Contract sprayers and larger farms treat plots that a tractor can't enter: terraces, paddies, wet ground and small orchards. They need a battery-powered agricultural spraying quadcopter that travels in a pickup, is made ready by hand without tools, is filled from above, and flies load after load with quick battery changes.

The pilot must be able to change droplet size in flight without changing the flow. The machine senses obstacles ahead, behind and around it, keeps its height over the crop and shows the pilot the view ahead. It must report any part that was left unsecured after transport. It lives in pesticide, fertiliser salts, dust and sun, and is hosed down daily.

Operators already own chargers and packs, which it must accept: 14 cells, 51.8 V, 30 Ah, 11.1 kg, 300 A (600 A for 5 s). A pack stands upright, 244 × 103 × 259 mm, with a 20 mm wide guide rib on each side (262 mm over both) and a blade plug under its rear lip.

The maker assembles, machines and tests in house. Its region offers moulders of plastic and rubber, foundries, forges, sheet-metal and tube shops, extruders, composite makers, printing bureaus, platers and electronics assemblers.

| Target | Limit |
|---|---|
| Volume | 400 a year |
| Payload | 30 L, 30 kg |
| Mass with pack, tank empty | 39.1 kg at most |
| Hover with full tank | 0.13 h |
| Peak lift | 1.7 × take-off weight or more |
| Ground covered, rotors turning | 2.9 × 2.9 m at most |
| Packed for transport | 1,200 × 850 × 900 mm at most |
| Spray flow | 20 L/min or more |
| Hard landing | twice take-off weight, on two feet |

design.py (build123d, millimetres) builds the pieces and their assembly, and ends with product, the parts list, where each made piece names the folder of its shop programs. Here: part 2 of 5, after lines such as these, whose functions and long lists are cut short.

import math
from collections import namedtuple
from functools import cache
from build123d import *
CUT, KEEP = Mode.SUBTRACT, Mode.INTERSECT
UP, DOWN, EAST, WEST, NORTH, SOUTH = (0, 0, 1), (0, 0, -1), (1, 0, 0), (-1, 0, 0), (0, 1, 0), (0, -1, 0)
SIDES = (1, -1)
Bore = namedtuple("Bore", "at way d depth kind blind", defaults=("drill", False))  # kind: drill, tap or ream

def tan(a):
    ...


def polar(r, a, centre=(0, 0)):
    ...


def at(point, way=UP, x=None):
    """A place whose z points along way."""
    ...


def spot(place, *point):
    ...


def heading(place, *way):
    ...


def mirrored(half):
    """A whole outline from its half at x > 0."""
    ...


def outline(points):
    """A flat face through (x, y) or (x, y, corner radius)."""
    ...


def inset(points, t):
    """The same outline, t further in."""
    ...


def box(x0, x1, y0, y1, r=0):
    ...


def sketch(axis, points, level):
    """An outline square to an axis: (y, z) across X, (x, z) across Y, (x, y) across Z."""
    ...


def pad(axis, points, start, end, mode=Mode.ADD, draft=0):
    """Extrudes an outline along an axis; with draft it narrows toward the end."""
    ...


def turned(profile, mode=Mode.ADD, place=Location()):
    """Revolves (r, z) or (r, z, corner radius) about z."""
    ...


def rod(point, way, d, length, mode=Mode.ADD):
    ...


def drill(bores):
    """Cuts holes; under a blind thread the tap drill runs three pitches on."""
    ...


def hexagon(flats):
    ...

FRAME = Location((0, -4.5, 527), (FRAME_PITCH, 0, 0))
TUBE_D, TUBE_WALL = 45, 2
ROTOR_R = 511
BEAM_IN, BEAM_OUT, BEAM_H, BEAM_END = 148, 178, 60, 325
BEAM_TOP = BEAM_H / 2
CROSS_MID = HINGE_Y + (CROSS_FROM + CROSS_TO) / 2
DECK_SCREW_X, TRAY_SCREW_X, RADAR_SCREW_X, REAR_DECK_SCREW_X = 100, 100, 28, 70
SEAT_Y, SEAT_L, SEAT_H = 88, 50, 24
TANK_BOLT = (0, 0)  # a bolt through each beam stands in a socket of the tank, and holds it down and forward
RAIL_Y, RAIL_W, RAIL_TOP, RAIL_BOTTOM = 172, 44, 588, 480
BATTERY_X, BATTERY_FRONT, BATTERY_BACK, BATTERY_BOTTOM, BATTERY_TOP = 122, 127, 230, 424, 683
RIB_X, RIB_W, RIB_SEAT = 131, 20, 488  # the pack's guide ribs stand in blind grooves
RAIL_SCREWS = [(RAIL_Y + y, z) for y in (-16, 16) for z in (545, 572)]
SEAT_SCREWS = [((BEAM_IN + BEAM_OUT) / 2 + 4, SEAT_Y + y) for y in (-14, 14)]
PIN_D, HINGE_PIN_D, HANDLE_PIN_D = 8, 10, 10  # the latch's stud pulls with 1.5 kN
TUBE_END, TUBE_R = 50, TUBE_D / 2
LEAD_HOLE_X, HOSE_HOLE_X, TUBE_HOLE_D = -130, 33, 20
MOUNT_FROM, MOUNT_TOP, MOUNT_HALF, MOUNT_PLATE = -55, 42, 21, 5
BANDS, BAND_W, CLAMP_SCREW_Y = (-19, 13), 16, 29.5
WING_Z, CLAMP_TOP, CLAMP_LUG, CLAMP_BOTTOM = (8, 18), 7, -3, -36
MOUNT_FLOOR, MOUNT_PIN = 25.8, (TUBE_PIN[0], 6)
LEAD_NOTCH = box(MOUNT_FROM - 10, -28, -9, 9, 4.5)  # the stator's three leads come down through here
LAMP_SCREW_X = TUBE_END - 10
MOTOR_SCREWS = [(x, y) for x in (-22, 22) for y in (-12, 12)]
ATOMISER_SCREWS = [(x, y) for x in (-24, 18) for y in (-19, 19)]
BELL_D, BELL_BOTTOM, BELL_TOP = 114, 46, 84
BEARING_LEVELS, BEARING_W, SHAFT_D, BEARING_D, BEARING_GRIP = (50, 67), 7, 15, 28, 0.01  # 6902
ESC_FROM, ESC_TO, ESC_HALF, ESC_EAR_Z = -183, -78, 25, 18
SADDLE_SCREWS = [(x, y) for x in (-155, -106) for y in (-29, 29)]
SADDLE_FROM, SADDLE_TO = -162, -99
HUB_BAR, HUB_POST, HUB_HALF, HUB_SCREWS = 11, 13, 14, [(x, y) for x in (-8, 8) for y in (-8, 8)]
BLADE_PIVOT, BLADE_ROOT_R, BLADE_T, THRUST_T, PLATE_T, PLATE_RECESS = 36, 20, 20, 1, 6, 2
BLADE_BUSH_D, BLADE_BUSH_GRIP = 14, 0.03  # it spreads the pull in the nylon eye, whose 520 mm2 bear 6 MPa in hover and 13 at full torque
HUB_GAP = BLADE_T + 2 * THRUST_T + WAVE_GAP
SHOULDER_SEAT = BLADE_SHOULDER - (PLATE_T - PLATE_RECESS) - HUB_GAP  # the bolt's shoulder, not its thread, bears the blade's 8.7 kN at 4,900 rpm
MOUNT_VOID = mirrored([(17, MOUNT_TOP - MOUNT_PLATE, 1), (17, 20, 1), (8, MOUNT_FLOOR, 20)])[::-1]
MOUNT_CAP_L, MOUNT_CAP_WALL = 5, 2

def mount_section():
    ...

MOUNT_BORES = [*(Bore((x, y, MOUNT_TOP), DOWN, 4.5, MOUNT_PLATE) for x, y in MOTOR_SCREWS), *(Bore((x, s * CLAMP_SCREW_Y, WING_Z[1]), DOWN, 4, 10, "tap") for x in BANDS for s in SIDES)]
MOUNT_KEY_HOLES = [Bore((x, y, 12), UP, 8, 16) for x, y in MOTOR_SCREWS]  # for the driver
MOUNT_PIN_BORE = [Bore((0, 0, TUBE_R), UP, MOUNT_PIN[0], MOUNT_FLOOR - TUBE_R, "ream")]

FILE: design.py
@cache
def make_motor_mount():
    with BuildPart() as mount:
        extrude(Plane.YZ.offset(MOUNT_FROM) * mount_section(), TUBE_END - MOUNT_FROM, dir=EAST)
        for s in SIDES:
            for x0, x1 in ((MOUNT_FROM - 20, BANDS[0] - BAND_W / 2), (BANDS[1] + BAND_W / 2, TUBE_END + 20)):
                pad("Z", box(x0, x1, s * (MOUNT_HALF + 2), s * 60, 5), 0, MOUNT_TOP, CUT)
        pad("Z", LEAD_NOTCH, MOUNT_TOP - MOUNT_PLATE, MOUNT_TOP, CUT)
        drill(MOUNT_BORES + MOUNT_KEY_HOLES + MOUNT_PIN_BORE)
        rod((0, 0, 0), UP, MOUNT_PIN[0], TUBE_R, CUT)
    return mount.part


@cache
def make_mount_cap():
    """It shuts the mount's hollow above the lamp."""
    with BuildPart() as cap:
        pad("X", MOUNT_VOID, -MOUNT_CAP_L, 0)
        pad("X", inset(MOUNT_VOID, MOUNT_CAP_WALL), -MOUNT_CAP_L, -MOUNT_CAP_WALL, CUT)
    return cap.part


def cradle(top):
    """The room of the tube in a band that is open above."""
    return [(-TUBE_R, top), (-TUBE_R, -TUBE_R, TUBE_R), (TUBE_R, -TUBE_R, TUBE_R), (TUBE_R, top)]


def clamp_section():
    with BuildSketch() as section:
        add(outline(mirrored([(34, CLAMP_TOP, 1), (34, CLAMP_LUG + 1, 6), (21, -22, 12), (11, -25, 2), (11, -30, 1), (23, -30, 1), (23, CLAMP_BOTTOM, 1)])[::-1]))
        add(outline(cradle(CLAMP_TOP + 1)), mode=CUT)
        add(outline(box(-7.5, 7.5, -32.5, -26, 1)), mode=CUT)
    return section.sketch.faces()[0]


CLAMP_FROM, CLAMP_TO = BANDS[0] - BAND_W / 2 - 1, BANDS[1] + BAND_W / 2 + 1
CLAMP_BORES = [*(Bore((x, s * CLAMP_SCREW_Y, CLAMP_TOP), DOWN, 4.5, CLAMP_TOP - CLAMP_LUG) for x in BANDS for s in SIDES), *(Bore((x, y, CLAMP_BOTTOM), UP, 3, 6, "tap") for x, y in ATOMISER_SCREWS)]
CLAMP_WINDOW = box(BANDS[0] + BAND_W / 2, BANDS[1] - BAND_W / 2, -18, 30, 5)
CLAMP_SEATS = [Bore((x, s * CLAMP_SCREW_Y, -22), UP, 8, CLAMP_LUG + 22) for x in BANDS for s in SIDES]  # the screws sit between two gussets


@cache
def make_motor_clamp():
    with BuildPart() as clamp:
        extrude(Plane.YZ.offset(CLAMP_FROM) * clamp_section(), CLAMP_TO - CLAMP_FROM, dir=EAST)
        pad("Y", CLAMP_WINDOW, -40, 40, CUT)
        drill(CLAMP_BORES + CLAMP_SEATS)
    return clamp.part


def saddle_section():
    with BuildSketch() as section:
        add(outline(mirrored([(33, ESC_EAR_Z - 1, 1), (33, ESC_EAR_Z - 7, 1), (TUBE_R + 3, ESC_EAR_Z - 7, 1), (TUBE_R + 3, -TUBE_R - 3, TUBE_R + 3)])[::-1]))
        add(outline(cradle(ESC_EAR_Z)), mode=CUT)
    return section.sketch.faces()[0]


SADDLE_BORES = [Bore((x, y, ESC_EAR_Z - 1), DOWN, 3, 6, "tap") for x, y in SADDLE_SCREWS]
SADDLE_WINDOW = box(SADDLE_FROM + 15, SADDLE_TO - 15, -50, 0, 12)


@cache
def make_controller_saddle():
    with BuildPart() as saddle:
        extrude(Plane.YZ.offset(SADDLE_FROM) * saddle_section(), SADDLE_TO - SADDLE_FROM, dir=EAST)
        pad("Y", SADDLE_WINDOW, -40, 40, CUT)
        drill(SADDLE_BORES)
    return saddle.part


STATOR_BORES = [Bore((x, y, MOUNT_TOP), UP, 4, 9, "tap") for x, y in MOTOR_SCREWS]
ROTOR_BORES = [*(Bore((x, y, BELL_TOP), DOWN, 4, 7, "tap") for x, y in HUB_SCREWS), Bore((0, 0, BEARING_LEVELS[0] + 0.2), UP, 6, 14, "tap")]


@cache
def make_motor_stator():
    """Base, bearing hub and the wound stack of 36 teeth."""
    low, high, seat = *BEARING_LEVELS, (BEARING_D - BEARING_GRIP) / 2
    with BuildPart() as stator:
        turned([(seat, MOUNT_TOP), (48, MOUNT_TOP), (51, BELL_BOTTOM - 1), (31, BELL_BOTTOM - 1), (31, 53), (19, 54), (19, 60), (36, 60), (36, 54), (40, 54), (40, 70), (36, 70), (36, 64), (19, 64), (18, high + BEARING_W), (seat, high + BEARING_W), (seat, high), (12.5, high), (12.5, low + BEARING_W), (seat, low + BEARING_W)])
        with PolarLocations(45.5, 36):
            with Locations((0, 0, 62)):
                Box(12, 5.6, 22)
        drill(STATOR_BORES)
    return stator.part


@cache
def make_motor_rotor():
    """The vented bell with its magnet ring and shaft."""
    r, shaft, top = BELL_D / 2, (SHAFT_D + BEARING_GRIP) / 2, BEARING_LEVELS[1] + BEARING_W
    with BuildPart() as rotor:
        turned([(0, BEARING_LEVELS[0] + 0.2), (shaft, BEARING_LEVELS[0] + 0.2), (shaft, top), (9.2, top), (9.2, 77), (20, 77), (24, 81.5), (53, 81.5), (54.5, 76), (54.5, 71), (52.2, 71), (52.2, 53), (54.5, 53), (54.5, BELL_BOTTOM), (r, BELL_BOTTOM), (r, 77), (r - 2, BELL_TOP, 1), (5, BELL_TOP), (5, BELL_TOP + 3), (0, BELL_TOP + 3)])
        with PolarLocations(r - 1.5, 24):
            with Locations((0, 0, 79)):
                Box(7, 10, 4, mode=CUT)
        drill(ROTOR_BORES)
    return rotor.part


@cache
def make_controller():
    """A potted speed controller with pin fins, and the cover over its three phase terminals."""
    with BuildPart() as esc:
        pad("X", box(-ESC_HALF, ESC_HALF, ESC_EAR_Z, 47, 3), ESC_FROM, ESC_TO)
        pad("Z", box(ESC_TO - 1, -59, -20, 20, 3), 24, 54)
        pad("Z", box(-117, -90, -22, 22, 1), 46, 56, draft=12)
        with Locations((-103.5, 0, 56)):
            with GridLocations(1, 5, 1, 7):
                Box(27, 1.5, 2, mode=CUT)
        pad("X", box(-22, 22, 46, 56, 4), -87, ESC_TO - 1)
        pad("X", box(-22, 22, 46, 56, 4), ESC_FROM + 1, ESC_FROM + 8)
        with Locations((-145.5, 0, 51)):
            with GridLocations(7.5, 7.5, 7, 6):
                Box(2.5, 5, 10)
        for x, y in SADDLE_SCREWS:
            pad("Z", box(x - 5, x + 5, y * 0.6, y * 1.16, 4), ESC_EAR_Z, ESC_EAR_Z + 5)
        with BuildPart(mode=CUT):  # the seam of the lid
            pad("Z", box(ESC_FROM - 1, ESC_TO - 2, -30, 30), 38, 38.8)
            pad("Z", box(ESC_FROM + 0.6, ESC_TO, 0.6 - ESC_HALF, ESC_HALF - 0.6), 38, 38.8, CUT)
        for s in SIDES:
            pad("Y", box(-73, -65, 40, 55, 1), s * 15, s * 21, CUT)  # the cover's screws sit in these
            rod((-69, s * 17.5, 40), UP, 4.5, 2.5)
        rod((ESC_FROM - 1, 0, 0), EAST, TUBE_D, 130, CUT)
        drill(Bore((x, y, ESC_EAR_Z), UP, 3.4, 5) for x, y in SADDLE_SCREWS)
    return esc.part


LENS = [(24.5, 0), (24.5, 7, 1), (21.5, 9), (20, 12, 3), (12, 17, 14), (0, 18)]
LAMP_BORES = [Bore((LAMP_SCREW_X - TUBE_END, s * (TUBE_R - TUBE_WALL), 0), (0, -s, 0), 3, 7.5, "tap") for s in SIDES]


@cache
def make_lamp():
    """A lens cut into square prisms, on a plug with two screwed ears."""
    spigot, axis = TUBE_R - TUBE_WALL - 0.1, at((0, 0, 0), EAST)
    with BuildPart() as lamp:
        turned([(0, -15), (spigot, -15), (spigot, 0), *LENS], place=axis)
        pad("Z", box(-16, -5, -13, 13), -TUBE_R, TUBE_R, CUT)
        with BuildPart(mode=CUT):
            with Locations(axis * Pos(0, 0, 15)):
                with GridLocations(6, 1, 6, 1):
                    Box(1, 44, 10)
                with GridLocations(1, 6, 1, 6):
                    Box(44, 1, 10)
            turned([(0, 0), *LENS], CUT, Pos(-1, 0) * axis)
        pad("X", box(-12, 12, -36, -15, 7), 0, 8)
        for y in (-9, -3, 3, 9):
            pad("X", box(y - 0.5, y + 0.5, -36, -25), 7, 8, CUT)
        pad("X", box(-12, 12, -30.5, -29.5), 7, 8, CUT)
        drill(LAMP_BORES)
    return lamp.part


HUB_BORES = [*(Bore((x, y, HUB_BAR + HUB_GAP), DOWN, 4.5, HUB_BAR + HUB_GAP) for x, y in HUB_SCREWS), *(Bore((s * BLADE_PIVOT, 0, HUB_BAR), DOWN, 6, HUB_BAR, "tap") for s in SIDES), Bore((0, 0, HUB_BAR + HUB_GAP), DOWN, 10, HUB_BAR + HUB_GAP, "ream")]
HUB_SEATS = [Bore((s * BLADE_PIVOT, 0, HUB_BAR), DOWN, PIN_D, SHOULDER_SEAT) for s in SIDES]
HUB = [(-49, -12, 11), (0, -HUB_HALF - 3, 60), (49, -12, 11), (49, 12, 11), (0, HUB_HALF + 3, 60), (-49, 12, 11)]
PLATE_BORES = [*(Bore((x, y, PLATE_T), DOWN, 4.5, PLATE_T) for x, y in HUB_SCREWS), *(Bore((s * BLADE_PIVOT, 0, PLATE_T - PLATE_RECESS), DOWN, PIN_D, PLATE_T - PLATE_RECESS, "ream") for s in SIDES)]
PLATE_SEATS = [Bore((s * BLADE_PIVOT, 0, PLATE_T), DOWN, 14, PLATE_RECESS) for s in SIDES]
PLATE_POCKET, PLATE_SLOTS = box(-12.5, 12.5, -12.5, 12.5, 4.5), [box(s * 15, s * 26, -4.5, 4.5, 4.4) for s in SIDES]


@cache
def make_propeller_hub():
    with BuildPart() as hub:
        pad("Z", HUB, 0, HUB_BAR)
        pad("Z", box(-HUB_POST, HUB_POST, -HUB_HALF, HUB_HALF), HUB_BAR, HUB_BAR + HUB_GAP)
        drill(HUB_BORES + HUB_SEATS)
    return hub.part


@cache
def make_propeller_plate():
    with BuildPart() as plate:
        pad("Z", HUB, 0, PLATE_T)
        pad("Z", PLATE_POCKET, PLATE_T - PLATE_RECESS, PLATE_T, CUT)
        for slot in PLATE_SLOTS:
            pad("Z", slot, 0, PLATE_T, CUT)
        drill(PLATE_SEATS + PLATE_BORES)
    return plate.part


# A pitch of 12 inches: 170 N at 3,000 rpm and 6.8 N m, and twice that lift at the motor's 14 N m.
# radius; leading edge (y, z); trailing edge (y, z); thickness
BLADE = [(54, 19, 0, -19, 0, 13.5), (78, 19, 1, -20, -3, 12.5), (94, 20, 3, -26, -10, 11), (110, 22, 4, -34, -16, 9.5), (128, 25, 5, -41, -19, 8), (150, 27, 6, -44, -19, 7), (175, 28, 6, -44, -17, 6.8), (210, 28, 6, -42, -12, 6.5), (300, 25, 6, -35, -4, 5), (400, 21, 6, -26, 1, 4), (ROTOR_R, 17, 5, -17, 2, 2.6)]
BLADE_SHANK = (16, 48, (8, 1.2))  # the root tapers into the aerofoil: from, to, and its half width and thickness there


def aerofoil(r, y0, z0, y1, z1, t, hand):
    nose, chord = Vector(r - BLADE_PIVOT, hand * y0, z0), Vector(0, hand * (y1 - y0), z1 - z0)
    lift = Vector(0, chord.Z, -chord.Y).normalized() * hand
    camber = min((r - BLADE[0][0]) / 90, 1) * 0.04 * chord.length
    side = lambda s: [nose + chord * c + lift * (4 * camber * c * (1 - c) + s * t / 2 * f) for c, f in ((0.04, 0.55), (0.15, 0.9), (0.35, 1), (0.65, 0.72), (1, 0.14))]
    curve = Edge.make_spline([*side(1)[::-1], nose, *side(-1)], parameters=[0, 3.5, 6.5, 8.5, 9.6, 10.3, 11, 12.1, 14.1, 17.1, 20.6])
    return Wire([curve, Edge.make_line(curve @ 1, curve @ 0)])


def blade(hand):
    (start, end, (w, t)), r = BLADE_SHANK, BLADE_ROOT_R
    with BuildPart() as part:
        pad("Z", [(-r, -r, r), (start, -r), (start, r), (-r, r, r)], -BLADE_T / 2, BLADE_T / 2)
        add(Solid.make_loft([sketch("X", box(-y, y, -z, z), x).outer_wire() for x, y, z in ((start, r, BLADE_T / 2), (end, w, t))], ruled=True))
        add(Solid.make_loft([aerofoil(*row, hand) for row in BLADE], ruled=True))
        rod((0, 0, -BLADE_T), UP, BLADE_BUSH_D - BLADE_BUSH_GRIP, 2 * BLADE_T, CUT)
    return part.part


@cache
def make_blade_ccw():
    return blade(1)


@cache
def make_blade_cw():
    return blade(-1)


# ---------------------------------------------------------------- atomiser, under a rear pod
STALK_D, STALK_WALL, STALK_TOP, STALK_BOTTOM = 28, 1.5, -46, -190
HANGER_PLATE, HANGER_BOTTOM, HANGER_HALF = 5, -76, 16
HOSE_D, STALK_BOLT_Z = 10, -64
CAP_TOP, CAP_JOINT, HOUSING_FLOOR, NECK_BOTTOM = -178, -204, -244, -260
JACKET_D, SPRAY_MOTOR_D, NECK_D = 36.2, 36, 34  # the liquid runs between motor and housing
HOOD_D, HOOD_TOP, HOOD_BOTTOM, DISC_D = 87, -258, -272.5, 80
INLET_Z = -222
HOSE_BUSH, LEAD_BUSH = (15.5, 18, 12), (14.5, 17, 2)  # bore, outside, length; the motor's plug passes both
HANGER_BORES = [*(Bore((x, y, CLAMP_BOTTOM), DOWN, 3.4, HANGER_PLATE) for x, y in ATOMISER_SCREWS), Bore((HOSE_HOLE_X, 0, CLAMP_BOTTOM), DOWN, HOSE_BUSH[1], 22)]
HANGER_BOLT = [Bore((0, HANGER_HALF, STALK_BOLT_Z), SOUTH, 4.3, 2 * HANGER_HALF)]
STALK_BORES = [Bore((0, STALK_D / 2, STALK_BOLT_Z), SOUTH, 4.3, STALK_D)]
HANGER_UNDER = CLAMP_BOTTOM - HANGER_PLATE
HANGER_PLAN = [(-30, -23, 4), (26, -23, 4), (46, -12, 5), (46, 12, 5), (26, 23, 4), (-30, 23, 4)]
HANGER_SIDE = [(-19, HANGER_UNDER), (-19, HANGER_BOTTOM, 3), (18, HANGER_BOTTOM, 3), (22, -58, 8), (46, -50), (46, HANGER_UNDER)]
STALK_SEAT_D, HANGER_GROOVE, HANGER_GROOVE_DEPTH = STALK_D + 0.15, box(0, HOSE_HOLE_X, -4, 4, 3.5), 8  # the way of the motor's lead
HANGER_LEAD_HOLE = [Bore((0, 0, CLAMP_BOTTOM), DOWN, LEAD_BUSH[1], CLAMP_BOTTOM - STALK_TOP)]


@cache
def make_atomiser_hanger():
    with BuildPart() as hanger:
        pad("Z", HANGER_PLAN, HANGER_UNDER, CLAMP_BOTTOM)
        pad("Y", HANGER_SIDE, -HANGER_HALF, HANGER_HALF)
        pad("Z", HANGER_PLAN, HANGER_BOTTOM, CLAMP_BOTTOM, KEEP)
        rod((0, 0, STALK_TOP), DOWN, STALK_SEAT_D, 40, CUT)
        pad("Z", HANGER_GROOVE, CLAMP_BOTTOM - HANGER_GROOVE_DEPTH, CLAMP_BOTTOM, CUT)
        drill(HANGER_BORES + HANGER_BOLT + HANGER_LEAD_HOLE)
    return hanger.part


@cache
def make_atomiser_stalk():
    with BuildPart() as stalk:
        rod((0, 0, STALK_TOP), DOWN, STALK_D, STALK_TOP - STALK_BOTTOM)
        rod((0, 0, STALK_TOP), DOWN, STALK_D - 2 * STALK_WALL, STALK_TOP - STALK_BOTTOM, CUT)
        drill(STALK_BORES)
    return stalk.part


GUIDE_X, GUIDE_TOP, GUIDE_BOTTOM = 21.5, -96, -162


def guide_section():
    with BuildSketch() as section:
        add(outline([(9, -7.2, 0.5), (GUIDE_X + 7.2, -7.2, 7), (GUIDE_X + 7.2, 7.2, 7), (9, 7.2, 0.5)]))
        Circle(STALK_D / 2 + 0.05, mode=CUT)
        with Locations((GUIDE_X, 0)):
            Circle(HOSE_D / 2 + 0.5, mode=CUT)
    return section.sketch.faces()[0]


@cache
def make_hose_guide():
    with BuildPart() as guide:
        extrude(Plane.XY.offset(GUIDE_BOTTOM) * guide_section(), GUIDE_TOP - GUIDE_BOTTOM, dir=UP)
    return guide.part


CAP_SCREWS = [polar(22.3, 45 + 90 * k) for k in range(4)]
CAP_SEAT_Z = -198
ATOMISER_CAP_OUT = [(STALK_D / 2 + 2, CAP_TOP), (STALK_D / 2 + 2.5, CAP_TOP - 0.5), (STALK_D / 2 + 2.5, CAP_TOP - 6), (25.5, CAP_TOP - 17), (25.5, CAP_JOINT)]
ATOMISER_CAP_IN = [(JACKET_D / 2, CAP_JOINT), (JACKET_D / 2, -195), (11, -195), (11, STALK_BOTTOM), (STALK_SEAT_D / 2, STALK_BOTTOM), (STALK_SEAT_D / 2, CAP_TOP)]
ATOMISER_CAP_BORES = [b for x, y in CAP_SCREWS for b in (Bore((x, y, CAP_TOP - 6), DOWN, 5, CAP_TOP - 6 - CAP_SEAT_Z), Bore((x, y, CAP_SEAT_Z), DOWN, 2.7, CAP_SEAT_Z - CAP_JOINT))]


@cache
def make_atomiser_cap():
    with BuildPart() as cap:
        turned(ATOMISER_CAP_OUT + ATOMISER_CAP_IN)
        drill(ATOMISER_CAP_BORES)
    return cap.part


HOUSING_OUT = [(25.5, CAP_JOINT), (25.5, -214), (24, -216), (24, -248), (NECK_D / 2, -251), (NECK_D / 2, NECK_BOTTOM + 0.5), (NECK_D / 2 - 0.5, NECK_BOTTOM)]
SEAL_GROOVE = (SPRAY_MOTOR_D / 2 + 1.6, 2.6)  # the O-ring closes the jacket below the cap's joint
HOUSING_IN = [(4, NECK_BOTTOM), (4, HOUSING_FLOOR), (JACKET_D / 2, HOUSING_FLOOR), (JACKET_D / 2, CAP_JOINT - SEAL_GROOVE[1]), (SEAL_GROOVE[0], CAP_JOINT - SEAL_GROOVE[1]), (SEAL_GROOVE[0], CAP_JOINT)]
SPRAY_MOTOR_SCREWS, SPRAY_MOTOR_SEAT = [(0, 8), (0, -8)], NECK_BOTTOM - 2.2
SPRAY_HOLES = [*((*polar(13.5, 45 + 90 * k), 3.5) for k in range(4)), *((x, y, 3.4) for x, y in SPRAY_MOTOR_SCREWS)]  # for the liquid and the screws
HOUSING_TOP_BORES = [Bore((x, y, CAP_JOINT), DOWN, 2.5, 7, "tap", True) for x, y in CAP_SCREWS]
HOUSING_FLOOR_BORES = [Bore((x, y, NECK_BOTTOM), UP, d, HOUSING_FLOOR - NECK_BOTTOM) for x, y, d in SPRAY_HOLES]
HOUSING_INLET = [Bore((24, 0, INLET_Z - 2), WEST, 10, 7, "tap")]


@cache
def make_atomiser_housing():
    with BuildPart() as housing:
        turned(HOUSING_OUT + HOUSING_IN)
        drill(HOUSING_TOP_BORES + HOUSING_FLOOR_BORES + HOUSING_INLET)
    return housing.part


HOOD = [(4, NECK_BOTTOM), (NECK_D / 2 + 0.15, NECK_BOTTOM, 0.4), (NECK_D / 2 + 0.3, HOOD_TOP + 5), (NECK_D / 2 + 2.1, HOOD_TOP + 5), (NECK_D / 2 + 2.3, HOOD_TOP - 1.6, 1), (33, HOOD_TOP - 4, 3), (HOOD_D / 2 - 0.02, HOOD_BOTTOM + 1.2), (HOOD_D / 2, HOOD_BOTTOM), (HOOD_D / 2 - 2.5, HOOD_BOTTOM), (31.8, HOOD_TOP - 5.8, 2), (NECK_D / 2 + 2, SPRAY_MOTOR_SEAT), (4, SPRAY_MOTOR_SEAT)]


@cache
def make_atomiser_hood():
    with BuildPart() as hood:
        turned(HOOD)
        drill(Bore((x, y, SPRAY_MOTOR_SEAT), UP, d, NECK_BOTTOM - SPRAY_MOTOR_SEAT) for x, y, d in SPRAY_HOLES)
    return hood.part


DISC_Z, DISC_HUB_TOP, SPRAY_SHAFT_D, SPRAY_SHAFT_FLAT = -277, -267, 6, 2.3


@cache
def make_atomiser_disc():
    """Liquid lands beside the hub, and 24 vanes throw it off the toothed rim."""
    with BuildPart() as disc:
        pad("Z", [polar(DISC_D / 2 - k % 2 * 1.5, k * 3.75) for k in range(96)], DISC_Z, DISC_Z + 1.8)
        turned([(0, DISC_Z + 1), (5.8, DISC_Z + 1), (5.5, DISC_HUB_TOP), (0, DISC_HUB_TOP)])
        with PolarLocations(28, 24):
            with Locations((0, 0, DISC_Z + 2.8)):
                Box(18, 1.2, 2)
        with BuildSketch(Plane.XY.offset(DISC_Z + 2.5)):
            Circle(SPRAY_SHAFT_D / 2 + 0.02)
            with Locations((SPRAY_SHAFT_FLAT + 2.02, 0)):
                Rectangle(4, 8, mode=CUT)
        extrude(amount=10, taper=-0.6, mode=CUT)
        rod((0, 0, DISC_Z), UP, 3.2, 3, CUT)
    return disc.part


SPRAY_STATOR_BORES = [Bore((x, y, HOUSING_FLOOR), UP, 3, 8.5, "tap") for x, y in SPRAY_MOTOR_SCREWS]
SPRAY_ROTOR_BORES = [Bore((0, 0, DISC_Z + 2.5), UP, 3, 8, "tap")]


@cache
def make_atomiser_motor():
    with BuildPart() as motor:
        turned([(3.05, HOUSING_FLOOR), (11, HOUSING_FLOOR), (11, HOUSING_FLOOR + 3), (15.5, HOUSING_FLOOR + 3), (15.5, -210), (SPRAY_MOTOR_D / 2, -210), (SPRAY_MOTOR_D / 2, -197), (0, -197), (0, -201), (3.05, -201), (3.05, -207), (10, -207), (10, -233), (3.05, -233)])
        drill(SPRAY_STATOR_BORES)
    return motor.part


@cache
def make_atomiser_rotor():
    r = SPRAY_SHAFT_D / 2
    with BuildPart() as rotor:
        turned([(0, DISC_Z + 2.5), (r, DISC_Z + 2.5), (r, -232.9), (9.5, -232.9), (9.5, -207.1), (r, -207.1), (r, -202), (0, -202)])
        pad("Z", box(SPRAY_SHAFT_FLAT, 5, -5, 5), DISC_Z, DISC_HUB_TOP + 1, CUT)
        drill(SPRAY_ROTOR_BORES)
    return rotor.part


@cache
def make_inlet_elbow():
    """A duckbill in its threaded leg lets no air back into the hose; the lips are not drawn."""
    with BuildPart() as elbow:
        rod((0, 0, -5), UP, HOUSING_INLET[0].d, 5)
        pad("Z", box(-7, 7, -7.5, 7.5, 3), 0, 17)
        rod((0, 0, 9), EAST, 14, 17)
        rod((0, 0, -5), UP, 5.5, 16, CUT)
        rod((0, 0, 9), EAST, 6, 17, CUT)
        rod((7, 0, 9), EAST, HOSE_D, 10, CUT)
    return elbow.part


# ---------------------------------------------------------------- tank, in the product's coordinates
TANK_WALL, TANK_R = 4, 7
TANK_BOTTOM = -134  # below the beams' centre line
TANK_PLAY = 4  # beside each beam, for a moulding that strays by 1 %
TANK_SIDE = BEAM_IN - TANK_PLAY
SHOULDER = BEAM_TOP
HUMP = ((60, 0, 724), (0.17, 0, 0.985))

# each facet of the left half: a point on it and its outward direction
TANK_UPPER = [((175, 0, 555), (1, 0, 0.026)), ((0, 123, 580), (0, 1, 0.02)), ((163, 111, 580), (0.7, 0.7, 0.026)), HUMP, ((0, 67, 724), (0, 0.45, 0.89)), ((0, -66, 723), (0, -0.43, 0.9)), ((164, 98, 704), (0.78, -0.06, 0.62)), ((140, -95, 709), (0.54, -0.49, 0.68)), ((0, -232, 644), (0, -0.925, 0.38)), ((174, -104, 674), (0.74, -0.61, 0.28)), ((174, -158, 530), (0.71, -0.7, 0.026)), ((0, -251, 520), (0, -1, 0.02))]
TANK_LOWER = [((TANK_SIDE - 1.5, 0, 555), (1, 0, -0.04)), ((0, 122.5, 580), (0, 1, -0.02)), ((0, -250.5, 510), (0, -1, -0.03)), ((146, -106, 540), (0.845, -0.535, -0.03)), (tuple(spot(FRAME, 0, 0, TANK_BOTTOM)), tuple(heading(FRAME, *DOWN)))]
TANK_HAUNCH = [((TANK_SIDE + 0.3, 0, SHOULDER), (1, 0, -1)), ((148.2, -99.6, SHOULDER), (0.845, -0.53, -1)), ((0, -243, 0), SOUTH), ((0, 60, 0), NORTH), ((0, 0, SHOULDER + 16), UP), ((0, 0, 0), DOWN)]  # under the shoulder
TANK_STEP = [(SEAT_Y - SEAT_L / 2 - 38, 0), (250, 0), (250, SHOULDER + SEAT_H), (SEAT_Y - SEAT_L / 2 - 8, SHOULDER + SEAT_H)]
VALLEY = mirrored([(30, 706, 8), (95, 745)])
FILLER = at((101, -2, 720), HUMP[1], NORTH)
FILLER_BORE = Bore(tuple(FILLER.position), tuple(heading(FILLER, *DOWN)), 102, TANK_WALL + 0.5)
PUMP_END, PUMP_INLET, PUMP_OUTLET = 50, -52, (-29, 38)  # from the middle of its foot
PUMP_AT = (TANK_SIDE - PUMP_END, -60)  # the pumps pass between the beams with the tank
VALVE_AT, METER_Y, OUTLET_Y, GAUGE_AT = (PUMP_AT[0] + PUMP_OUTLET[0], 22), -154, -228, (50, -188)  # on the tank's floor, whose front is lowest
PUMP_FEET, VALVE_FEET, METER_FEET, SUCTION_X = 32, 24, 36, 10
JUNCTION_Y, JUNCTION_FEET = 62, 36
FLOOR = FRAME * Pos(0, 0, TANK_BOTTOM) * Rot(0, 180, 0)  # z points down, out of the tank
BOSS_D, BOSS_H, PUMP_FOOT_TOP = 10, 3, 7  # blind bosses, spun into the floor
FLOOR_BOSSES = [p for sx in SIDES for p in (*((sx * PUMP_AT[0], PUMP_AT[1] + s * PUMP_FEET) for s in SIDES), *((sx * VALVE_AT[0] + s * VALVE_FEET, VALVE_AT[1]) for s in SIDES), (sx * METER_FEET, METER_Y), (sx * JUNCTION_FEET, JUNCTION_Y))]
TANK_SOCKET_D, TANK_SOCKET_L, TANK_FLOAT = 16, 19, 2.5  # the bolt has so much room all round
PANEL, PANEL_DEPTH = [(-88, -42, 8), (74, -42, 8), (74, -126, 8), (-88, -126, 8)], 1.8  # sunk in each flank below the beam; it runs out downward, with the draft


def flank(sx, y, z):
    """A place on the tank's lower side that looks outward, given in the truss's y and z."""
    (x0, _, z0), (_, _, lean) = TANK_LOWER[0]
    p = spot(FRAME, 0, y, z)
    return at((sx * (x0 - lean * (p.Z - z0)), p.Y, p.Z), (sx, 0, lean), NORTH)


TANK_BORES = [Bore(tuple(place.position), tuple(heading(place, *DOWN)), d, TANK_WALL + 0.5) for place, d in [*((FLOOR * Pos(*p), BOSS_D) for p in FLOOR_BOSSES), (FLOOR * Pos(0, OUTLET_Y), 24), (FLOOR * Pos(*GAUGE_AT), 12), *((flank(sx, *TANK_BOLT), TANK_SOCKET_D) for sx in SIDES)]]


def faceted(facets, inward):
    """The convex body under the facets and their mirror images."""
    body = Solid.make_box(600, 800, 800, Plane((-300, -400, 200)))
    for point, way in facets:
        for sx in SIDES if way[0] else (1,):
            normal = Vector(sx * way[0], way[1], way[2]).normalized()
            body = body.split(Plane(Vector(sx * point[0], *point[1:]) - normal * inward, z_dir=normal), keep=Keep.BOTTOM)
    return body


def rounded_body(facets, wall, recesses=()):
    core = faceted(facets, TANK_R)
    for recess in recesses:
        core = (core - recess).solid()
    return core.offset_3d(None, TANK_R - wall, kind=Kind.ARC)


def tank_step(sx, wall):
    """The recess in the shoulder that stands on a seat."""
    with BuildPart() as step:
        pad("X", inset(TANK_STEP, 3), sx * (TANK_SIDE + 2.5), sx * 200)
        offset(amount=3 + wall)
    return FRAME * step.part


def tank_panel(sx, wall):
    top = flank(sx, 0, PANEL[0][1]).position
    with BuildPart() as panel:
        pad("X", PANEL, sx * 100, sx * 200)
        split(bisect_by=Plane(spot(FRAME.inverse(), top.X - sx * PANEL_DEPTH, top.Y, top.Z), z_dir=heading(FRAME.inverse(), sx, 0, -tan(0.6))))
        if wall:
            offset(amount=wall)
    return FRAME * panel.part


@cache
def tank_body(wall):
    """The tank's outside, or with a wall the room in it."""
    up, down = heading(FRAME, *UP), heading(FRAME, *DOWN)
    steps, wider_steps = ([tank_step(sx, TANK_R + clear) for sx in SIDES] for clear in (0, 0.5))  # the haunch stays clear of the steps' faces
    with BuildPart() as body:
        add(rounded_body([*TANK_UPPER, (tuple(spot(FRAME, 0, 0, SHOULDER)), tuple(down))], wall, steps))
        pad("Y", inset(VALLEY, -wall), -300, 300, CUT)
        add(rounded_body([(tuple(spot(FRAME, *point)), tuple(heading(FRAME, *way))) for point, way in TANK_HAUNCH], wall, wider_steps))
        turned([(0, -wall), (66 - 0.69 * wall, -wall, 6 - wall), (77.5 - 0.69 * wall, -30 - wall), (0, -30 - wall)], place=FILLER)
        add(rounded_body([*TANK_LOWER, (tuple(spot(FRAME, 0, 0, SHOULDER + 20)), tuple(up))], wall))
        add([tank_panel(sx, wall) for sx in SIDES], mode=CUT)
    return body.part


@cache
def make_tank():
    with BuildPart() as tank:
        add(tank_body(0))
        add(tank_body(TANK_WALL), mode=CUT)
        drill([FILLER_BORE, *TANK_BORES])
    return tank.part


NECK_THREAD, NECK_TOP, NECK_GROOVE_D, GASKET_T = (120, 3), 35, 116, 3  # a hand's 4 N m squeeze the foam to 2
CAP_BOTTOM, CAP_H, CAP_WALL, CAP_R, CAP_LOBES = 4.5, 35, 2.5, 77, 8
NECK_FLANGE, NECK_THREADED = (62, 3), (6.5, 21)
SKIRT_FROM, SKIRT_THREAD_END, SKIRT_RELIEF_END = 3, 15, 21  # the cap's threaded skirt, and the groove that its thread runs into
SKIRT_BORE = NECK_THREAD[0] - 1.08 * NECK_THREAD[1]


def filler_neck(stock=(0, 0)):
    """stock: what is moulded on at the foot and the top of the thread."""
    r = NECK_THREAD[0] / 2
    with BuildPart() as neck:
        turned([(56.3, 0), (NECK_FLANGE[0], 0), NECK_FLANGE, (r + stock[0], NECK_FLANGE[1]), (r + stock[1], NECK_THREADED[1]), (57.8, NECK_THREADED[1]), (57.6, NECK_TOP), (54.5, NECK_TOP), (54.7, 19), (56.1, 17)])
    return neck.part


@cache
def make_filler_neck():
    with BuildPart() as neck:
        add(filler_neck())
        turned(box(NECK_GROOVE_D / 2, NECK_FLANGE[0], NECK_FLANGE[1], NECK_THREADED[0]), CUT)  # the thread's run-out holds the tether's ring
    return neck.part


def lobed(r):
    return [(*polar(r + (5 if abs(a) < 9 else 0), 360 / CAP_LOBES * k + a), 2) for k in range(CAP_LOBES) for a in (-11.5, -8, 8, 11.5)]


def cap_outside():
    top = CAP_H
    with BuildPart() as cap:
        pad("Z", lobed(CAP_R), 0, top - 4, draft=1.5)
        rod((0, 0, 0), UP, 140, top, CUT)
        turned([(0, 0), (0, top + 5), (19.5, top + 5, 2), (21, top - 11, 1), (45, top - 11, 1), (52, top, 2), (68, top, 2), (72, top - 4), (72, 0)])
    return cap.part


def filler_cap(threaded=True):
    under, r = CAP_H - CAP_WALL, NECK_THREAD[0] / 2
    with BuildPart() as cap:
        add(cap_outside())
        with BuildPart(mode=CUT):
            pad("Z", inset(lobed(CAP_R), CAP_WALL), 0, under - 4, draft=1.5)
            rod((0, 0, 0), UP, 2 * r + 8, CAP_H, CUT)
        turned([(0, 0), (0, under + 5), (17.2, under + 5), (18.7, under - 11, 2), (46.3, under - 11, 2), (53.3, under), (66.5, under), (70, under - 4), (70, 0)], CUT)
        turned([(SKIRT_BORE / 2 - 0.05, SKIRT_FROM), (r + 3, SKIRT_FROM), (r + 3.3, under + 1), (SKIRT_BORE / 2 - 0.35, under + 1)])
        if threaded:
            rod((0, 0, 0), UP, 2 * r, SKIRT_RELIEF_END, CUT)
        rod((0, 0, CAP_H), UP, TETHER_EYE, 10, CUT)
    return cap.part


@cache
def make_filler_cap():
    return filler_cap()


TETHER = [(8, CAP_H + 5), (8, CAP_H + 7), (24, CAP_H + 7, 10), (60, CAP_H + 3, 30), (84.5, CAP_H + 1, 14), (84.5, NECK_FLANGE[1] - CAP_BOTTOM, 2.5), (62, NECK_FLANGE[1] - CAP_BOTTOM), (62, 0), (82.5, 0, 1), (82.5, CAP_H - 1, 12), (60, CAP_H + 1, 30), (24, CAP_H + 5, 8)]
TETHER_W, TETHER_EYE = 14, 8
TETHER_RING = (NECK_GROOVE_D + 1, 132)  # loose in the neck's groove


@cache
def make_cap_tether():
    with BuildPart() as tether:
        pad("Y", TETHER, -TETHER_W / 2, TETHER_W / 2)
        pad("Z", box(-8, 9, -TETHER_W / 2, TETHER_W / 2), CAP_H + 5, CAP_H + 7)
        turned(box(TETHER_RING[0] / 2, TETHER_RING[1] / 2, NECK_FLANGE[1] - CAP_BOTTOM, 0))
        rod((0, 0, CAP_H), UP, TETHER_EYE, 10, CUT)
    return tether.part


@cache
def make_breather():
    with BuildPart() as valve:
        turned([(1.5, -4.5 - 2), (3.5, -4.5 - 2), (4.6, -4.5), (4, -4.5), (4, 0), (7, 0), (6, 2.5), (1.5, 2.5)])
    return valve.part


@cache
def make_strainer():
    with BuildPart() as basket:
        turned([(54.2, 0), (54.2, 1.5), (48.5, 1.5), (42, -68), (0, -68), (0, -69), (43, -69), (49.5, 0)])
    return basket.part


SEAT_BORES = [b for x, y in SEAT_SCREWS for b in (Bore((0, y - SEAT_Y, SEAT_H), DOWN, 8, 10), Bore((0, y - SEAT_Y, SEAT_H - 10), DOWN, 4.5, SEAT_H - 10))]


@cache
def make_tank_seat():
    with BuildPart() as seat:
        pad("Z", box(-12, 12, -SEAT_L / 2, SEAT_L / 2, 4), 0, SEAT_H)
        drill(SEAT_BORES)
    return seat.part


PUMP_AXIS_Z, DELIVERY_Z, SUCTION_D, PUSH_IN = 30, 15, 12, 10  # a hose goes so far into its push-in port
VALVE_PORT, METER_PORT, FILTER_PORT = 32, 30, 30


@cache
def make_pump():
    """Along x, hanging on its foot: the motor outboard, the volute inboard with its outlet on top, where the air leaves."""
    axis = at((0, 0, PUMP_AXIS_Z), EAST)
    with BuildPart() as pump:
        turned([(0, PUMP_INLET), (8.5, PUMP_INLET), (8.5, -40), (26, -40, 2), (26, -18), (23, -18), (23, PUMP_END - 6), (21, PUMP_END, 2), (0, PUMP_END)], place=axis)
        pad("Z", box(-16, 16, -39, 39, 6), BOSS_H, PUMP_FOOT_TOP)
        pad("Z", box(-16, 16, -12, 12), PUMP_FOOT_TOP, 12)
        for s in SIDES:  # the port that isn't used is blind
            rod((PUMP_OUTLET[0], 0, DELIVERY_Z), (0, s, 0), 15, PUMP_OUTLET[1])
            rod((PUMP_OUTLET[0], s * PUMP_OUTLET[1], DELIVERY_Z), (0, -s, 0), HOSE_D, PUSH_IN, CUT)
        turned([(0, PUMP_INLET), (SUCTION_D / 2, PUMP_INLET), (SUCTION_D / 2, PUMP_INLET + PUSH_IN), (5, PUMP_INLET + PUSH_IN), (5, -36.1), (21, -36.1), (21, -21.9), (4.05, -21.9), (4.05, -10), (11, -10), (11, 30), (4.05, 30), (4.05, 42), (0, 42)], CUT, axis)
        drill(Bore((0, s * PUMP_FEET, BOSS_H), UP, 4.5, PUMP_FOOT_TOP - BOSS_H) for s in SIDES)
    return pump.part


@cache
def make_impeller():
    with BuildPart() as impeller:
        turned([(0, -36), (4, -36), (4, -25), (20, -25), (20, -22), (4, -22), (4, -9), (10.5, -9), (10.5, 29), (4, 29), (4, 41), (0, 41)])
        with PolarLocations(13, 6):
            with Locations((0, 0, -30)):
                Box(13, 2, 11)
    return impeller.part


@cache
def make_spray_valve():
    """In line along y, with its coil hanging below; the poppet is not drawn."""
    with BuildPart() as valve:
        pad("Z", box(-VALVE_FEET - 7, VALVE_FEET + 7, -10, 10, 5), BOSS_H, PUMP_FOOT_TOP)
        pad("Z", box(-14, 14, -16, 16, 4), BOSS_H, 26)
        pad("Z", box(-13, 13, -14, 14, 3), 26, 54)
        rod((0, -VALVE_PORT, DELIVERY_Z), NORTH, 15, 2 * VALVE_PORT)
        rod((0, -VALVE_PORT, DELIVERY_Z), NORTH, 7, 2 * VALVE_PORT, CUT)
        for s in SIDES:
            rod((0, s * VALVE_PORT, DELIVERY_Z), (0, -s, 0), HOSE_D, PUSH_IN, CUT)
        drill(Bore((s * VALVE_FEET, 0, BOSS_H), UP, 4.5, PUMP_FOOT_TOP - BOSS_H) for s in SIDES)
    return valve.part


@cache
def make_flow_meter():
    with BuildPart() as meter:
        pad("Z", box(-METER_FEET - 8, METER_FEET + 8, -10, 10, 5), BOSS_H, PUMP_FOOT_TOP)
        pad("Z", box(-26, 26, -19, 19, 5), BOSS_H, 44)
        for sx in SIDES:
            rod((sx * SUCTION_X, -METER_PORT, PUMP_AXIS_Z), NORTH, 17, 2 * METER_PORT)
            rod((sx * SUCTION_X, -METER_PORT, PUMP_AXIS_Z), NORTH, 9, 2 * METER_PORT, CUT)
            for s in SIDES:
                rod((sx * SUCTION_X, s * METER_PORT, PUMP_AXIS_Z), (0, -s, 0), SUCTION_D, PUSH_IN, CUT)
        drill(Bore((s * METER_FEET, 0, BOSS_H), UP, 4.5, PUMP_FOOT_TOP - BOSS_H) for s in SIDES)
    return meter.part


# The leads of both pumps and the meter meet in a box at the rear of the tank's floor, where a hand reaches their one plug from below.
JUNCTION_HALF, JUNCTION_Z, PLUG_THREAD, PLUG_ENGAGED, PLUG_L = (26, 18), 22, (23, 1), 8, 42
PLUG_SEAT = JUNCTION_HALF[1] + 14


@cache
def make_junction_box():
    (w, d), r = JUNCTION_HALF, PLUG_THREAD[0] / 2
    with BuildPart() as junction:
        pad("Z", box(-JUNCTION_FEET - 8, JUNCTION_FEET + 8, -10, 10, 5), BOSS_H, PUMP_FOOT_TOP)
        pad("Z", box(-w, w, -d, d, 5), BOSS_H, 2 * JUNCTION_Z - BOSS_H)
        turned([(0, d), (r, d), (r, PLUG_SEAT), (r - 2, PLUG_SEAT), (r - 2, d + 3), (0, d + 3)], place=at((0, 0, JUNCTION_Z), NORTH))
        drill(Bore((s * JUNCTION_FEET, 0, BOSS_H), UP, 4.5, PUMP_FOOT_TOP - BOSS_H) for s in SIDES)
    return junction.part


@cache
def make_tank_plug():
    """Its ring screws onto the box's socket; the contacts and their key are not drawn."""
    r = PLUG_THREAD[0] / 2
    with BuildPart() as plug:
        turned([(0, -10), (r - 2.1, -10), (r - 2.1, 0), (r, 0), (r, -PLUG_ENGAGED), (r + 2, -PLUG_ENGAGED), (r + 2, 10), (r, 11), (r, PLUG_L - 12), (r - 2, PLUG_L - 10), (r - 2, PLUG_L), (0, PLUG_L)])
    return plug.part


@cache
def make_outlet_filter():
    with BuildPart() as outlet:
        turned([(0, -TANK_WALL - 0.5), (12, -TANK_WALL - 0.5), (12, 0), (26, 0), (26, 8), (22, 8), (22, 44, 4), (0, 44)])
        for sx in SIDES:
            rod((sx * SUCTION_X, 0, PUMP_AXIS_Z), NORTH, 17, FILTER_PORT)
            rod((sx * SUCTION_X, 0, PUMP_AXIS_Z), NORTH, 9, FILTER_PORT, CUT)
            rod((sx * SUCTION_X, FILTER_PORT, PUMP_AXIS_Z), SOUTH, SUCTION_D, PUSH_IN, CUT)
        rod((0, 0, -5), UP, 19, 43, CUT)
    return outlet.part


@cache
def make_tank_socket():
    """Blind, and spun into the tank's side; the end of the tank's bolt stands in it."""
    r, bore = TANK_SOCKET_D / 2, 3 + TANK_FLOAT
    with BuildPart() as socket:
        turned([(bore + 1.5, 2), (14, 2), (14, 0), (r, 0), (r, -TANK_SOCKET_L - 3), (0, -TANK_SOCKET_L - 3), (0, -TANK_SOCKET_L), (bore, -TANK_SOCKET_L), (bore, 0.5)])
    return socket.part


@cache
def make_level_gauge():
    with BuildPart() as gauge:
        turned([(0, -110), (4, -110), (4, -10), (6, -8), (6, 0), (11, 0), (11, 12), (0, 12)])
    return gauge.part


@cache
def make_floor_boss():
    with BuildPart() as boss:
        turned([(2, BOSS_H), (10, BOSS_H), (10, 0), (BOSS_D / 2, 0), (BOSS_D / 2, -10), (0, -10), (0, -7.5), (2, -7.5)])
    return boss.part


@cache
def make_buffer():
    with BuildPart() as buffer:
        turned([(0, -10), (3, -10), (3, 0), (10, 0), (10, 4), (6.5, 25, 7), (0, 25)])
    return buffer.part


ELBOW_LEG = 20


@cache
def make_hose_elbow():
    with BuildPart() as elbow:
        Sphere(8)
        for way in (UP, EAST):
            rod((0, 0, 0), way, 14, ELBOW_LEG)
            rod(Vector(way) * (ELBOW_LEG - 3), way, 16, 3)
        for way in (UP, EAST):
            rod(Vector(way) * (ELBOW_LEG - PUSH_IN), way, HOSE_D, PUSH_IN, CUT)
            rod((0, 0, 0), way, 7, ELBOW_LEG, CUT)
    return elbow.part


# ---------------------------------------------------------------- battery
# The pack stands on its ribs, so that its lip stays clear of the socket. The rails leave a warm pack room, and guide it closer than the socket's
# floating contacts ask. A bevelled plunger on the left rail snaps into a pocket of the rib.
REAR_DECK_Z, SOCKET_TOP, LIP_BACK, LIP_UNDER = 618, 655, 262, 656
BLADES, BLADES_L, BLADES_PLAY, RIB_PLAY = box(-30, 30, 243, 253, 2), 17, 1.6, (1, 0.4)  # a side: across, and fore and aft
PLUNGER_Z, PLUNGER_D, PLUNGER_SPIGOT, PLUNGER_REACH, PLUNGER_TRAVEL = 502, 6, 12, 6, 8
PLUNGER_SCREWS, PLUNGER_FLANGE_T = [(y, -5) for y in (-15, 15)], 3  # both lie below the pin, so the flange fits only with the bevel up


LID_SEAM, LIP_HALF, LIP_SLOPE = 651, 58, 25
LIP_FACE = Pos(0, BATTERY_BACK + 9, BATTERY_TOP - 2) * Rot(-LIP_SLOPE, 0, 0)
SUNK_SCREW = [(0, 0), (1, 0), (1, -0.62), (0.7, -0.62), (0.7, -0.2), (0.3, -0.12), (0.3, -0.5), (0, -0.5)]  # in radii


def sunk_screw(d, point, way=UP):
    turned([(r * d / 2, z * d / 2) for r, z in SUNK_SCREW], CUT, at(point, way))


@cache
def make_battery():
    with BuildPart() as pack:
        pad("Z", box(-BATTERY_X + 3, BATTERY_X - 3, BATTERY_FRONT + 2, BATTERY_BACK - 2, 8), BATTERY_BOTTOM, BATTERY_TOP)
        chamfer(pack.edges().group_by(Axis.Z)[-1], 2)
        for s in SIDES:  # the flanges of case and lid, with the seam between them
            pad("Z", box(-BATTERY_X, BATTERY_X, BATTERY_FRONT, BATTERY_BACK, 8), LID_SEAM + s * 0.4, LID_SEAM + s * 4)
        pad("Y", box(-LIP_HALF - 9, LIP_HALF + 9, LIP_UNDER, BATTERY_TOP - 2, 2), BATTERY_BACK - 4, BATTERY_BACK + 2)
        with BuildPart():  # the lip over the blades
            pad("Z", mirrored([(LIP_HALF, BATTERY_BACK), (LIP_HALF, LIP_BACK - 18, 2), (40, LIP_BACK, 2)]), LIP_UNDER, BATTERY_TOP - 2)
            split(bisect_by=Plane(LIP_FACE), keep=Keep.BOTTOM)
            with Locations(LIP_FACE * Pos(0, 12)):  # the gauge's window, and its five lamps
                Box(48, 17, 1.2, mode=CUT)
                with GridLocations(6.5, 1, 5, 1):
                    Box(5, 5, 2.4, mode=CUT)
        pad("Z", BLADES, LIP_UNDER - BLADES_L + 3, LIP_UNDER)
        pad("Z", BLADES, LIP_UNDER - BLADES_L + 3, LIP_UNDER - BLADES_L, draft=25)
        pad("Z", box(-70, 70, 160, 182), BATTERY_TOP + 2, BATTERY_TOP + 6)  # carrying strap
        for sx in SIDES:
            pad("Z", box(sx * 68, sx * 98, 156, 186, 3), BATTERY_TOP - 1, BATTERY_TOP + 8)
            pad("X", box(RAIL_Y - RIB_W / 2, RAIL_Y + RIB_W / 2, RIB_SEAT, 640, 5), sx * 110, sx * RIB_X)
            pad("Y", [(sx * (RIB_X - 4), RIB_SEAT), (sx * RIB_X, RIB_SEAT + 7), (sx * RIB_X, RIB_SEAT)], RAIL_Y - RIB_W, RAIL_Y + RIB_W, CUT)  # lead-in
            for y in (BATTERY_FRONT + 13, BATTERY_BACK - 13):
                sunk_screw(8, (sx * (BATTERY_X - 13), y, BATTERY_TOP))
            sunk_screw(7, (sx * 80, 171, BATTERY_TOP + 8))
            sunk_screw(5, (sx * (LIP_HALF + 4.5), BATTERY_BACK + 2, BATTERY_TOP - 7), NORTH)
            sunk_screw(5, (sx * 29, LIP_BACK, LIP_UNDER + 7), NORTH)
            pad("Z", box(sx * (BATTERY_X - 10), sx * (BATTERY_X - 7), BATTERY_FRONT + 22, BATTERY_BACK - 22, 1.4), BATTERY_TOP - 3, BATTERY_TOP, CUT)  # vent
        rod((RIB_X, RAIL_Y, PLUNGER_Z), WEST, PLUNGER_D + 1.5, PLUNGER_TRAVEL, CUT)
        with Locations((0, BATTERY_BACK - 2, 530)):
            with GridLocations(24, 1, 9, 1):
                Box(10, 4, 170, mode=CUT)  # cooling grooves
    return pack.part


RAIL_IN, RAIL_GROOVE_X, RAIL_COUNTERBORE = BATTERY_X + 1, RIB_X + RIB_PLAY[0], 11
RAIL_BORES = [Bore((RAIL_IN, y - RAIL_Y, z - RAIL_BOTTOM), EAST, d, depth) for y, z in RAIL_SCREWS for d, depth in ((8, RAIL_COUNTERBORE), (4.5, BEAM_IN - RAIL_IN))]
PLUNGER_BORES = [Bore((BEAM_IN, 0, PLUNGER_Z - RAIL_BOTTOM), WEST, PLUNGER_SPIGOT, BEAM_IN - RAIL_GROOVE_X), *(Bore((BEAM_IN, y, PLUNGER_Z + z - RAIL_BOTTOM), WEST, 4, 15, "tap", True) for y, z in PLUNGER_SCREWS)]  # both rails are alike


@cache
def make_battery_rail():
    with BuildPart() as rail:
        pad("X", box(-RAIL_W / 2, RAIL_W / 2, 0, RAIL_TOP - RAIL_BOTTOM, 3), RAIL_IN, BEAM_IN)
        groove, top = RIB_W / 2 + RIB_PLAY[1], RAIL_TOP - RAIL_BOTTOM
        pad("X", mirrored([(groove, RIB_SEAT - RAIL_BOTTOM, 4.3), (groove, top - 6), (groove + 4, top + 2)]), RAIL_IN, RAIL_GROOVE_X, CUT)
        drill(RAIL_BORES + PLUNGER_BORES)
    return rail.part


# The plunger's z points outward from the rail's outer face and its x up. A hexagon collar keeps the pin from turning; the spring is not drawn.
PLUNGER_NOSE, PLUNGER_ROOM, PLUNGER_FLATS = RAIL_GROOVE_X + 0.5 - BEAM_IN, (-10, 1), 7.5
PLUNGER_SWITCH, PLUNGER_SWITCH_H = box(-20, -7.5, -8, 8, 2), 12  # it sees the pin's thick neck only when the pin is home


@cache
def make_plunger_body():
    r = PLUNGER_SPIGOT / 2 - 0.05
    with BuildPart() as body:
        pad("Z", box(-11, 9, -21, 21, 4), 0, PLUNGER_FLANGE_T)
        pad("Z", PLUNGER_SWITCH, 0, PLUNGER_SWITCH_H)
        turned([(0, PLUNGER_NOSE), (r - 0.5, PLUNGER_NOSE), (r, PLUNGER_NOSE + 0.5), (r, 0), (7, 0), (7, 6), (0, 6)])
        rod((0, 0, PLUNGER_NOSE), UP, PLUNGER_D + 0.06, 6 - PLUNGER_NOSE, CUT)
        pad("Z", hexagon(PLUNGER_FLATS + 0.1), *PLUNGER_ROOM, CUT)
        drill(Bore((z, y, 0), UP, 4.5, PLUNGER_FLANGE_T) for y, z in PLUNGER_SCREWS)
    return body.part


@cache
def make_plunger_pin():
    r, tip = PLUNGER_D / 2, RIB_X - PLUNGER_REACH - BEAM_IN
    with BuildPart() as pin:
        turned([(0, tip), (r, tip), (r, 6.5), (6, 6.5), (6, 14), (11, 18, 1), (11, 24, 2), (0, 24)])
        pad("Z", hexagon(PLUNGER_FLATS), PLUNGER_ROOM[0], PLUNGER_ROOM[1] - PLUNGER_TRAVEL)
        pad("Y", [(r, tip), (r, tip + 4.5), (1 - r, tip)], -r, r, CUT)  # the bevel faces up
    return pin.part


BATTERY_SOCKET_SCREWS, SOCKET_FOOT_T = [(sx * 62, 282) for sx in SIDES], 7.5
DECK_T, CLINCH = 2.5, {3: (4.2, 6.3, 1.5), 4: (5.4, 7.9, 2)}  # a clinch nut's shank, body and height


@cache
def make_battery_socket():
    with BuildPart() as socket:
        pad("Z", box(-76, 76, 236, 273, 4), REAR_DECK_Z + DECK_T, SOCKET_TOP)
        pad("Z", inset(BLADES, -BLADES_PLAY), SOCKET_TOP - BLADES_L, SOCKET_TOP, CUT)
        pad("Z", inset(BLADES, -BLADES_PLAY - 2), SOCKET_TOP, SOCKET_TOP - 4, CUT, draft=30)
        pad("Z", inset(BLADES, 3), SOCKET_TOP - BLADES_L, LIP_UNDER - BLADES_L)
        pad("Z", box(-72, 72, 268, 289, 4), REAR_DECK_Z + DECK_T, REAR_DECK_Z + DECK_T + SOCKET_FOOT_T)
        drill(Bore((x, y, REAR_DECK_Z + DECK_T), UP, 4.5, SOCKET_FOOT_T) for x, y in BATTERY_SOCKET_SCREWS)
    return socket.part


# ---------------------------------------------------------------- covers
COVER_WALL, COVER_DRAFT, INSERT_D = 2.6, 1.2, 5
NOSE_RIM = -39
CHIN = ((-417, NOSE_RIM), (-452, 16))
NOSE_BLEND, REAR_BLEND, PEDESTAL_BLEND = 6, 4, 8
NOSE_PLAN = mirrored([(80, -452), (125, -406), (189, -365), (189, -138)])
NOSE_BACK = mirrored([(200, -470), (200, -147), (176, -147, 3), (84, -232, 8)])  # where it meets the tank
# along the nose: y; then (x, z) of the valley's edge, its rim, the ridge, two creases and the shoulder
NOSE_ROWS = [(-140, (58, 118), (72, 126), (104, 128), (134, 86), (158, 71), (177, 57)), (-310, (56, 107), (69, 117), (94, 119), (128, 92), (155, 75), (177, 58)), (-460, (58, 77), (66, 79), (79, 79), (116, 59), (150, 45), (177, 31))]
DOME = FRAME.inverse() * Pos(0, -390, 588)
NOSE_BOSSES = [(sx * x, y) for sx in SIDES for x, y in ((138, -340), (50, -412))]
CAMERA_Z, CAMERA_BACK = 6, -430


def roof(rows, wall, floor):
    return Solid.make_loft([sketch("Y", inset(mirrored([*row[1:], (230, row[-1][1] - 68), (230, floor)]), wall), row[0]).outer_wire() for row in rows])


def boss_profile(foot, top):
    """A hollow post with the seat of a threaded insert in its foot."""
    taper = (top - foot) * tan(0.55)
    return [(INSERT_D / 2, foot), (INSERT_D, foot), (INSERT_D + taper, top), (2.3 - taper, top), (2.3, foot + 8.5), (INSERT_D / 2 - 0.08, foot + 8.5)]


def nose_section(row):
    y, valley, rim, ridge, first, second, shoulder = row
    return y, valley, rim, ridge, (first[0] - 3, first[1] + 5), first, (second[0] - 3, second[1] + 4), second, shoulder


def blended(plan, rows, rim, draft, radius, wall, facets=()):
    """Drafted sides under a lofted roof, with every outside edge rounded; it reaches below the rim."""
    with BuildPart(mode=Mode.PRIVATE) as core:
        pad("Z", inset(plan, radius), rim - 1, rim + 179, draft=draft)
        add(roof(rows, radius, rim - 61), mode=KEEP)
        for point, way in facets:
            split(bisect_by=Plane(point, z_dir=way).offset(-radius), keep=Keep.BOTTOM)
    return core.part.solid().offset_3d(None, radius - wall, kind=Kind.ARC)


@cache
def nose_body(wall):
    with BuildPart() as body:
        add(blended(NOSE_PLAN, [nose_section(r) for r in NOSE_ROWS], NOSE_RIM, COVER_DRAFT, NOSE_BLEND, wall))
        if not wall:
            pad("Z", NOSE_BACK, NOSE_RIM, 150, KEEP, COVER_DRAFT)
        turned([(0, -wall), (36 - wall, -wall), (50 - wall, -64), (0, -64)], place=DOME)
        pedestal = body.faces(Select.LAST).filter_by(GeomType.CONE).sort_by(SortBy.AREA)[-1]
        fillet([e for e in pedestal.edges() if e.geom_type not in (GeomType.CIRCLE, GeomType.LINE)], PEDESTAL_BLEND + wall)
    return body.part


def nose_openings():
    """Notches that the core forms: over the beams, round the hinges, at the chin and for the camera."""
    with BuildPart() as cuts:
        pad("X", [(-130, -60), (-130, 31), (-226, 31), (-244, 41, 6), (-311.5, 51, 6), (-328, 18, 4), (-330, -60)], -200, 200)
        pad("X", [CHIN[0], CHIN[1], (-470, CHIN[1][1]), (-470, -60), (CHIN[0][0], -60)], -200, 200)
        pad("Y", mirrored([(62, -20), (58, 12, 6), (42, 33, 10)]), -470, -425)
    return cuts.part


def nose_cover(outside):
    """Hollows a solid, and gives it the cover's openings and bosses."""
    deck = BEAM_TOP + DECK_T
    with BuildPart() as cover:
        add(outside)
        add(nose_body(COVER_WALL), mode=CUT)
        add(nose_openings(), mode=CUT)
        for x, y in NOSE_BOSSES:
            with BuildPart(mode=Mode.PRIVATE) as boss:
                turned(boss_profile(deck, 140), place=Pos(x, y))
                add(nose_body(COVER_WALL / 2), mode=KEEP)
            add(boss.part)
        rod(DOME.position - Vector(0, 0, 10), UP, 18, 20, CUT)
    return cover.part


@cache
def make_nose_cover():
    return nose_cover(nose_body(0))


TRAY_WALL, TRAY_HOLE_Y, PLUG_HOLE_D = 2.5, -372, 16  # a signal plug passes this hole and its grommet
NOSE_TRAY_PLAN = mirrored([(79, -451), (125, -405), (188, -364, 6), (188, -331, 3), (126, -320, 6), (126, -272, 6)])
NOSE_TRAY_SCREWS = [(sx * x, -CROSS_MID) for sx in SIDES for x in (TRAY_SCREW_X, RADAR_SCREW_X)]
NOSE_FLOOR = NOSE_RIM - 0.3 - TRAY_WALL


NOSE_TRAY_SIDE = [(-272, NOSE_FLOOR), (CHIN[0][0] - 1.9, NOSE_FLOOR), (CHIN[1][0] - 3.3, CHIN[1][1] - 1.3), (CHIN[1][0] - 0.4, CHIN[1][1] - 0.3), (CHIN[0][0] - 0.2, NOSE_RIM - 0.3), (-274.5, NOSE_RIM - 0.3), (-274.2, -BEAM_TOP), (-272.3, -BEAM_TOP)]


@cache
def make_nose_tray():
    with BuildPart() as tray:
        pad("X", NOSE_TRAY_SIDE, -200, 200)
        pad("Z", NOSE_TRAY_PLAN, NOSE_FLOOR, 30, KEEP, draft=COVER_DRAFT)
        pad("Z", box(-58, 58, -470, -400, 5), -16, 30, CUT, draft=-COVER_DRAFT)
        rod((0, TRAY_HOLE_Y, NOSE_FLOOR), UP, PLUG_HOLE_D, 5, CUT)
        for x, y in NOSE_TRAY_SCREWS:
            turned([(2.25, NOSE_FLOOR + 1), (4.9, NOSE_FLOOR + 1), (4.5, -BEAM_TOP), (2.25, -BEAM_TOP)], place=Pos(x, y))
            rod((x, y, NOSE_FLOOR), UP, 4.5, 20, CUT)
    return tray.part


REAR_RIM, HORN_END, HORN_IN, REAR_FRONT = 538, 150, 135, 243
REAR_PLAN = mirrored([(67, 388, 5), (109, 366, 5), (162, 366, 5), (189, 349, 6), (189, HORN_END, 5), (HORN_IN, HORN_END, 5), (HORN_IN, REAR_FRONT, 10)])
# along the rear cover: y; then (x, z) of the crown's edge, the flat and the shoulder
REAR_ROWS = [(140, (67, 664), (107, 636), (160, 636), (177, 626)), (260, (67, 665), (107, 641), (160, 641), (177, 631)), (330, (67, 655), (108, 635), (160, 635), (177, 625)), (395, (67, 639.5), (109, 620), (160, 620), (177, 610))]
RECESS, RECESS_AT = mirrored([(35, 0, 4), (62, 16)]), Pos(0, 276, 657) * Rot(-6, 0, 0)  # behind the pack's lip; its flat floor runs out in the crown
HORN_FACETS = [((sx * 170, HORN_END + 7, 621), (sx * 0.5, -0.65, 0.57)) for sx in SIDES]
ANTENNA, ANTENNA_FOOT = (153, 255), 664
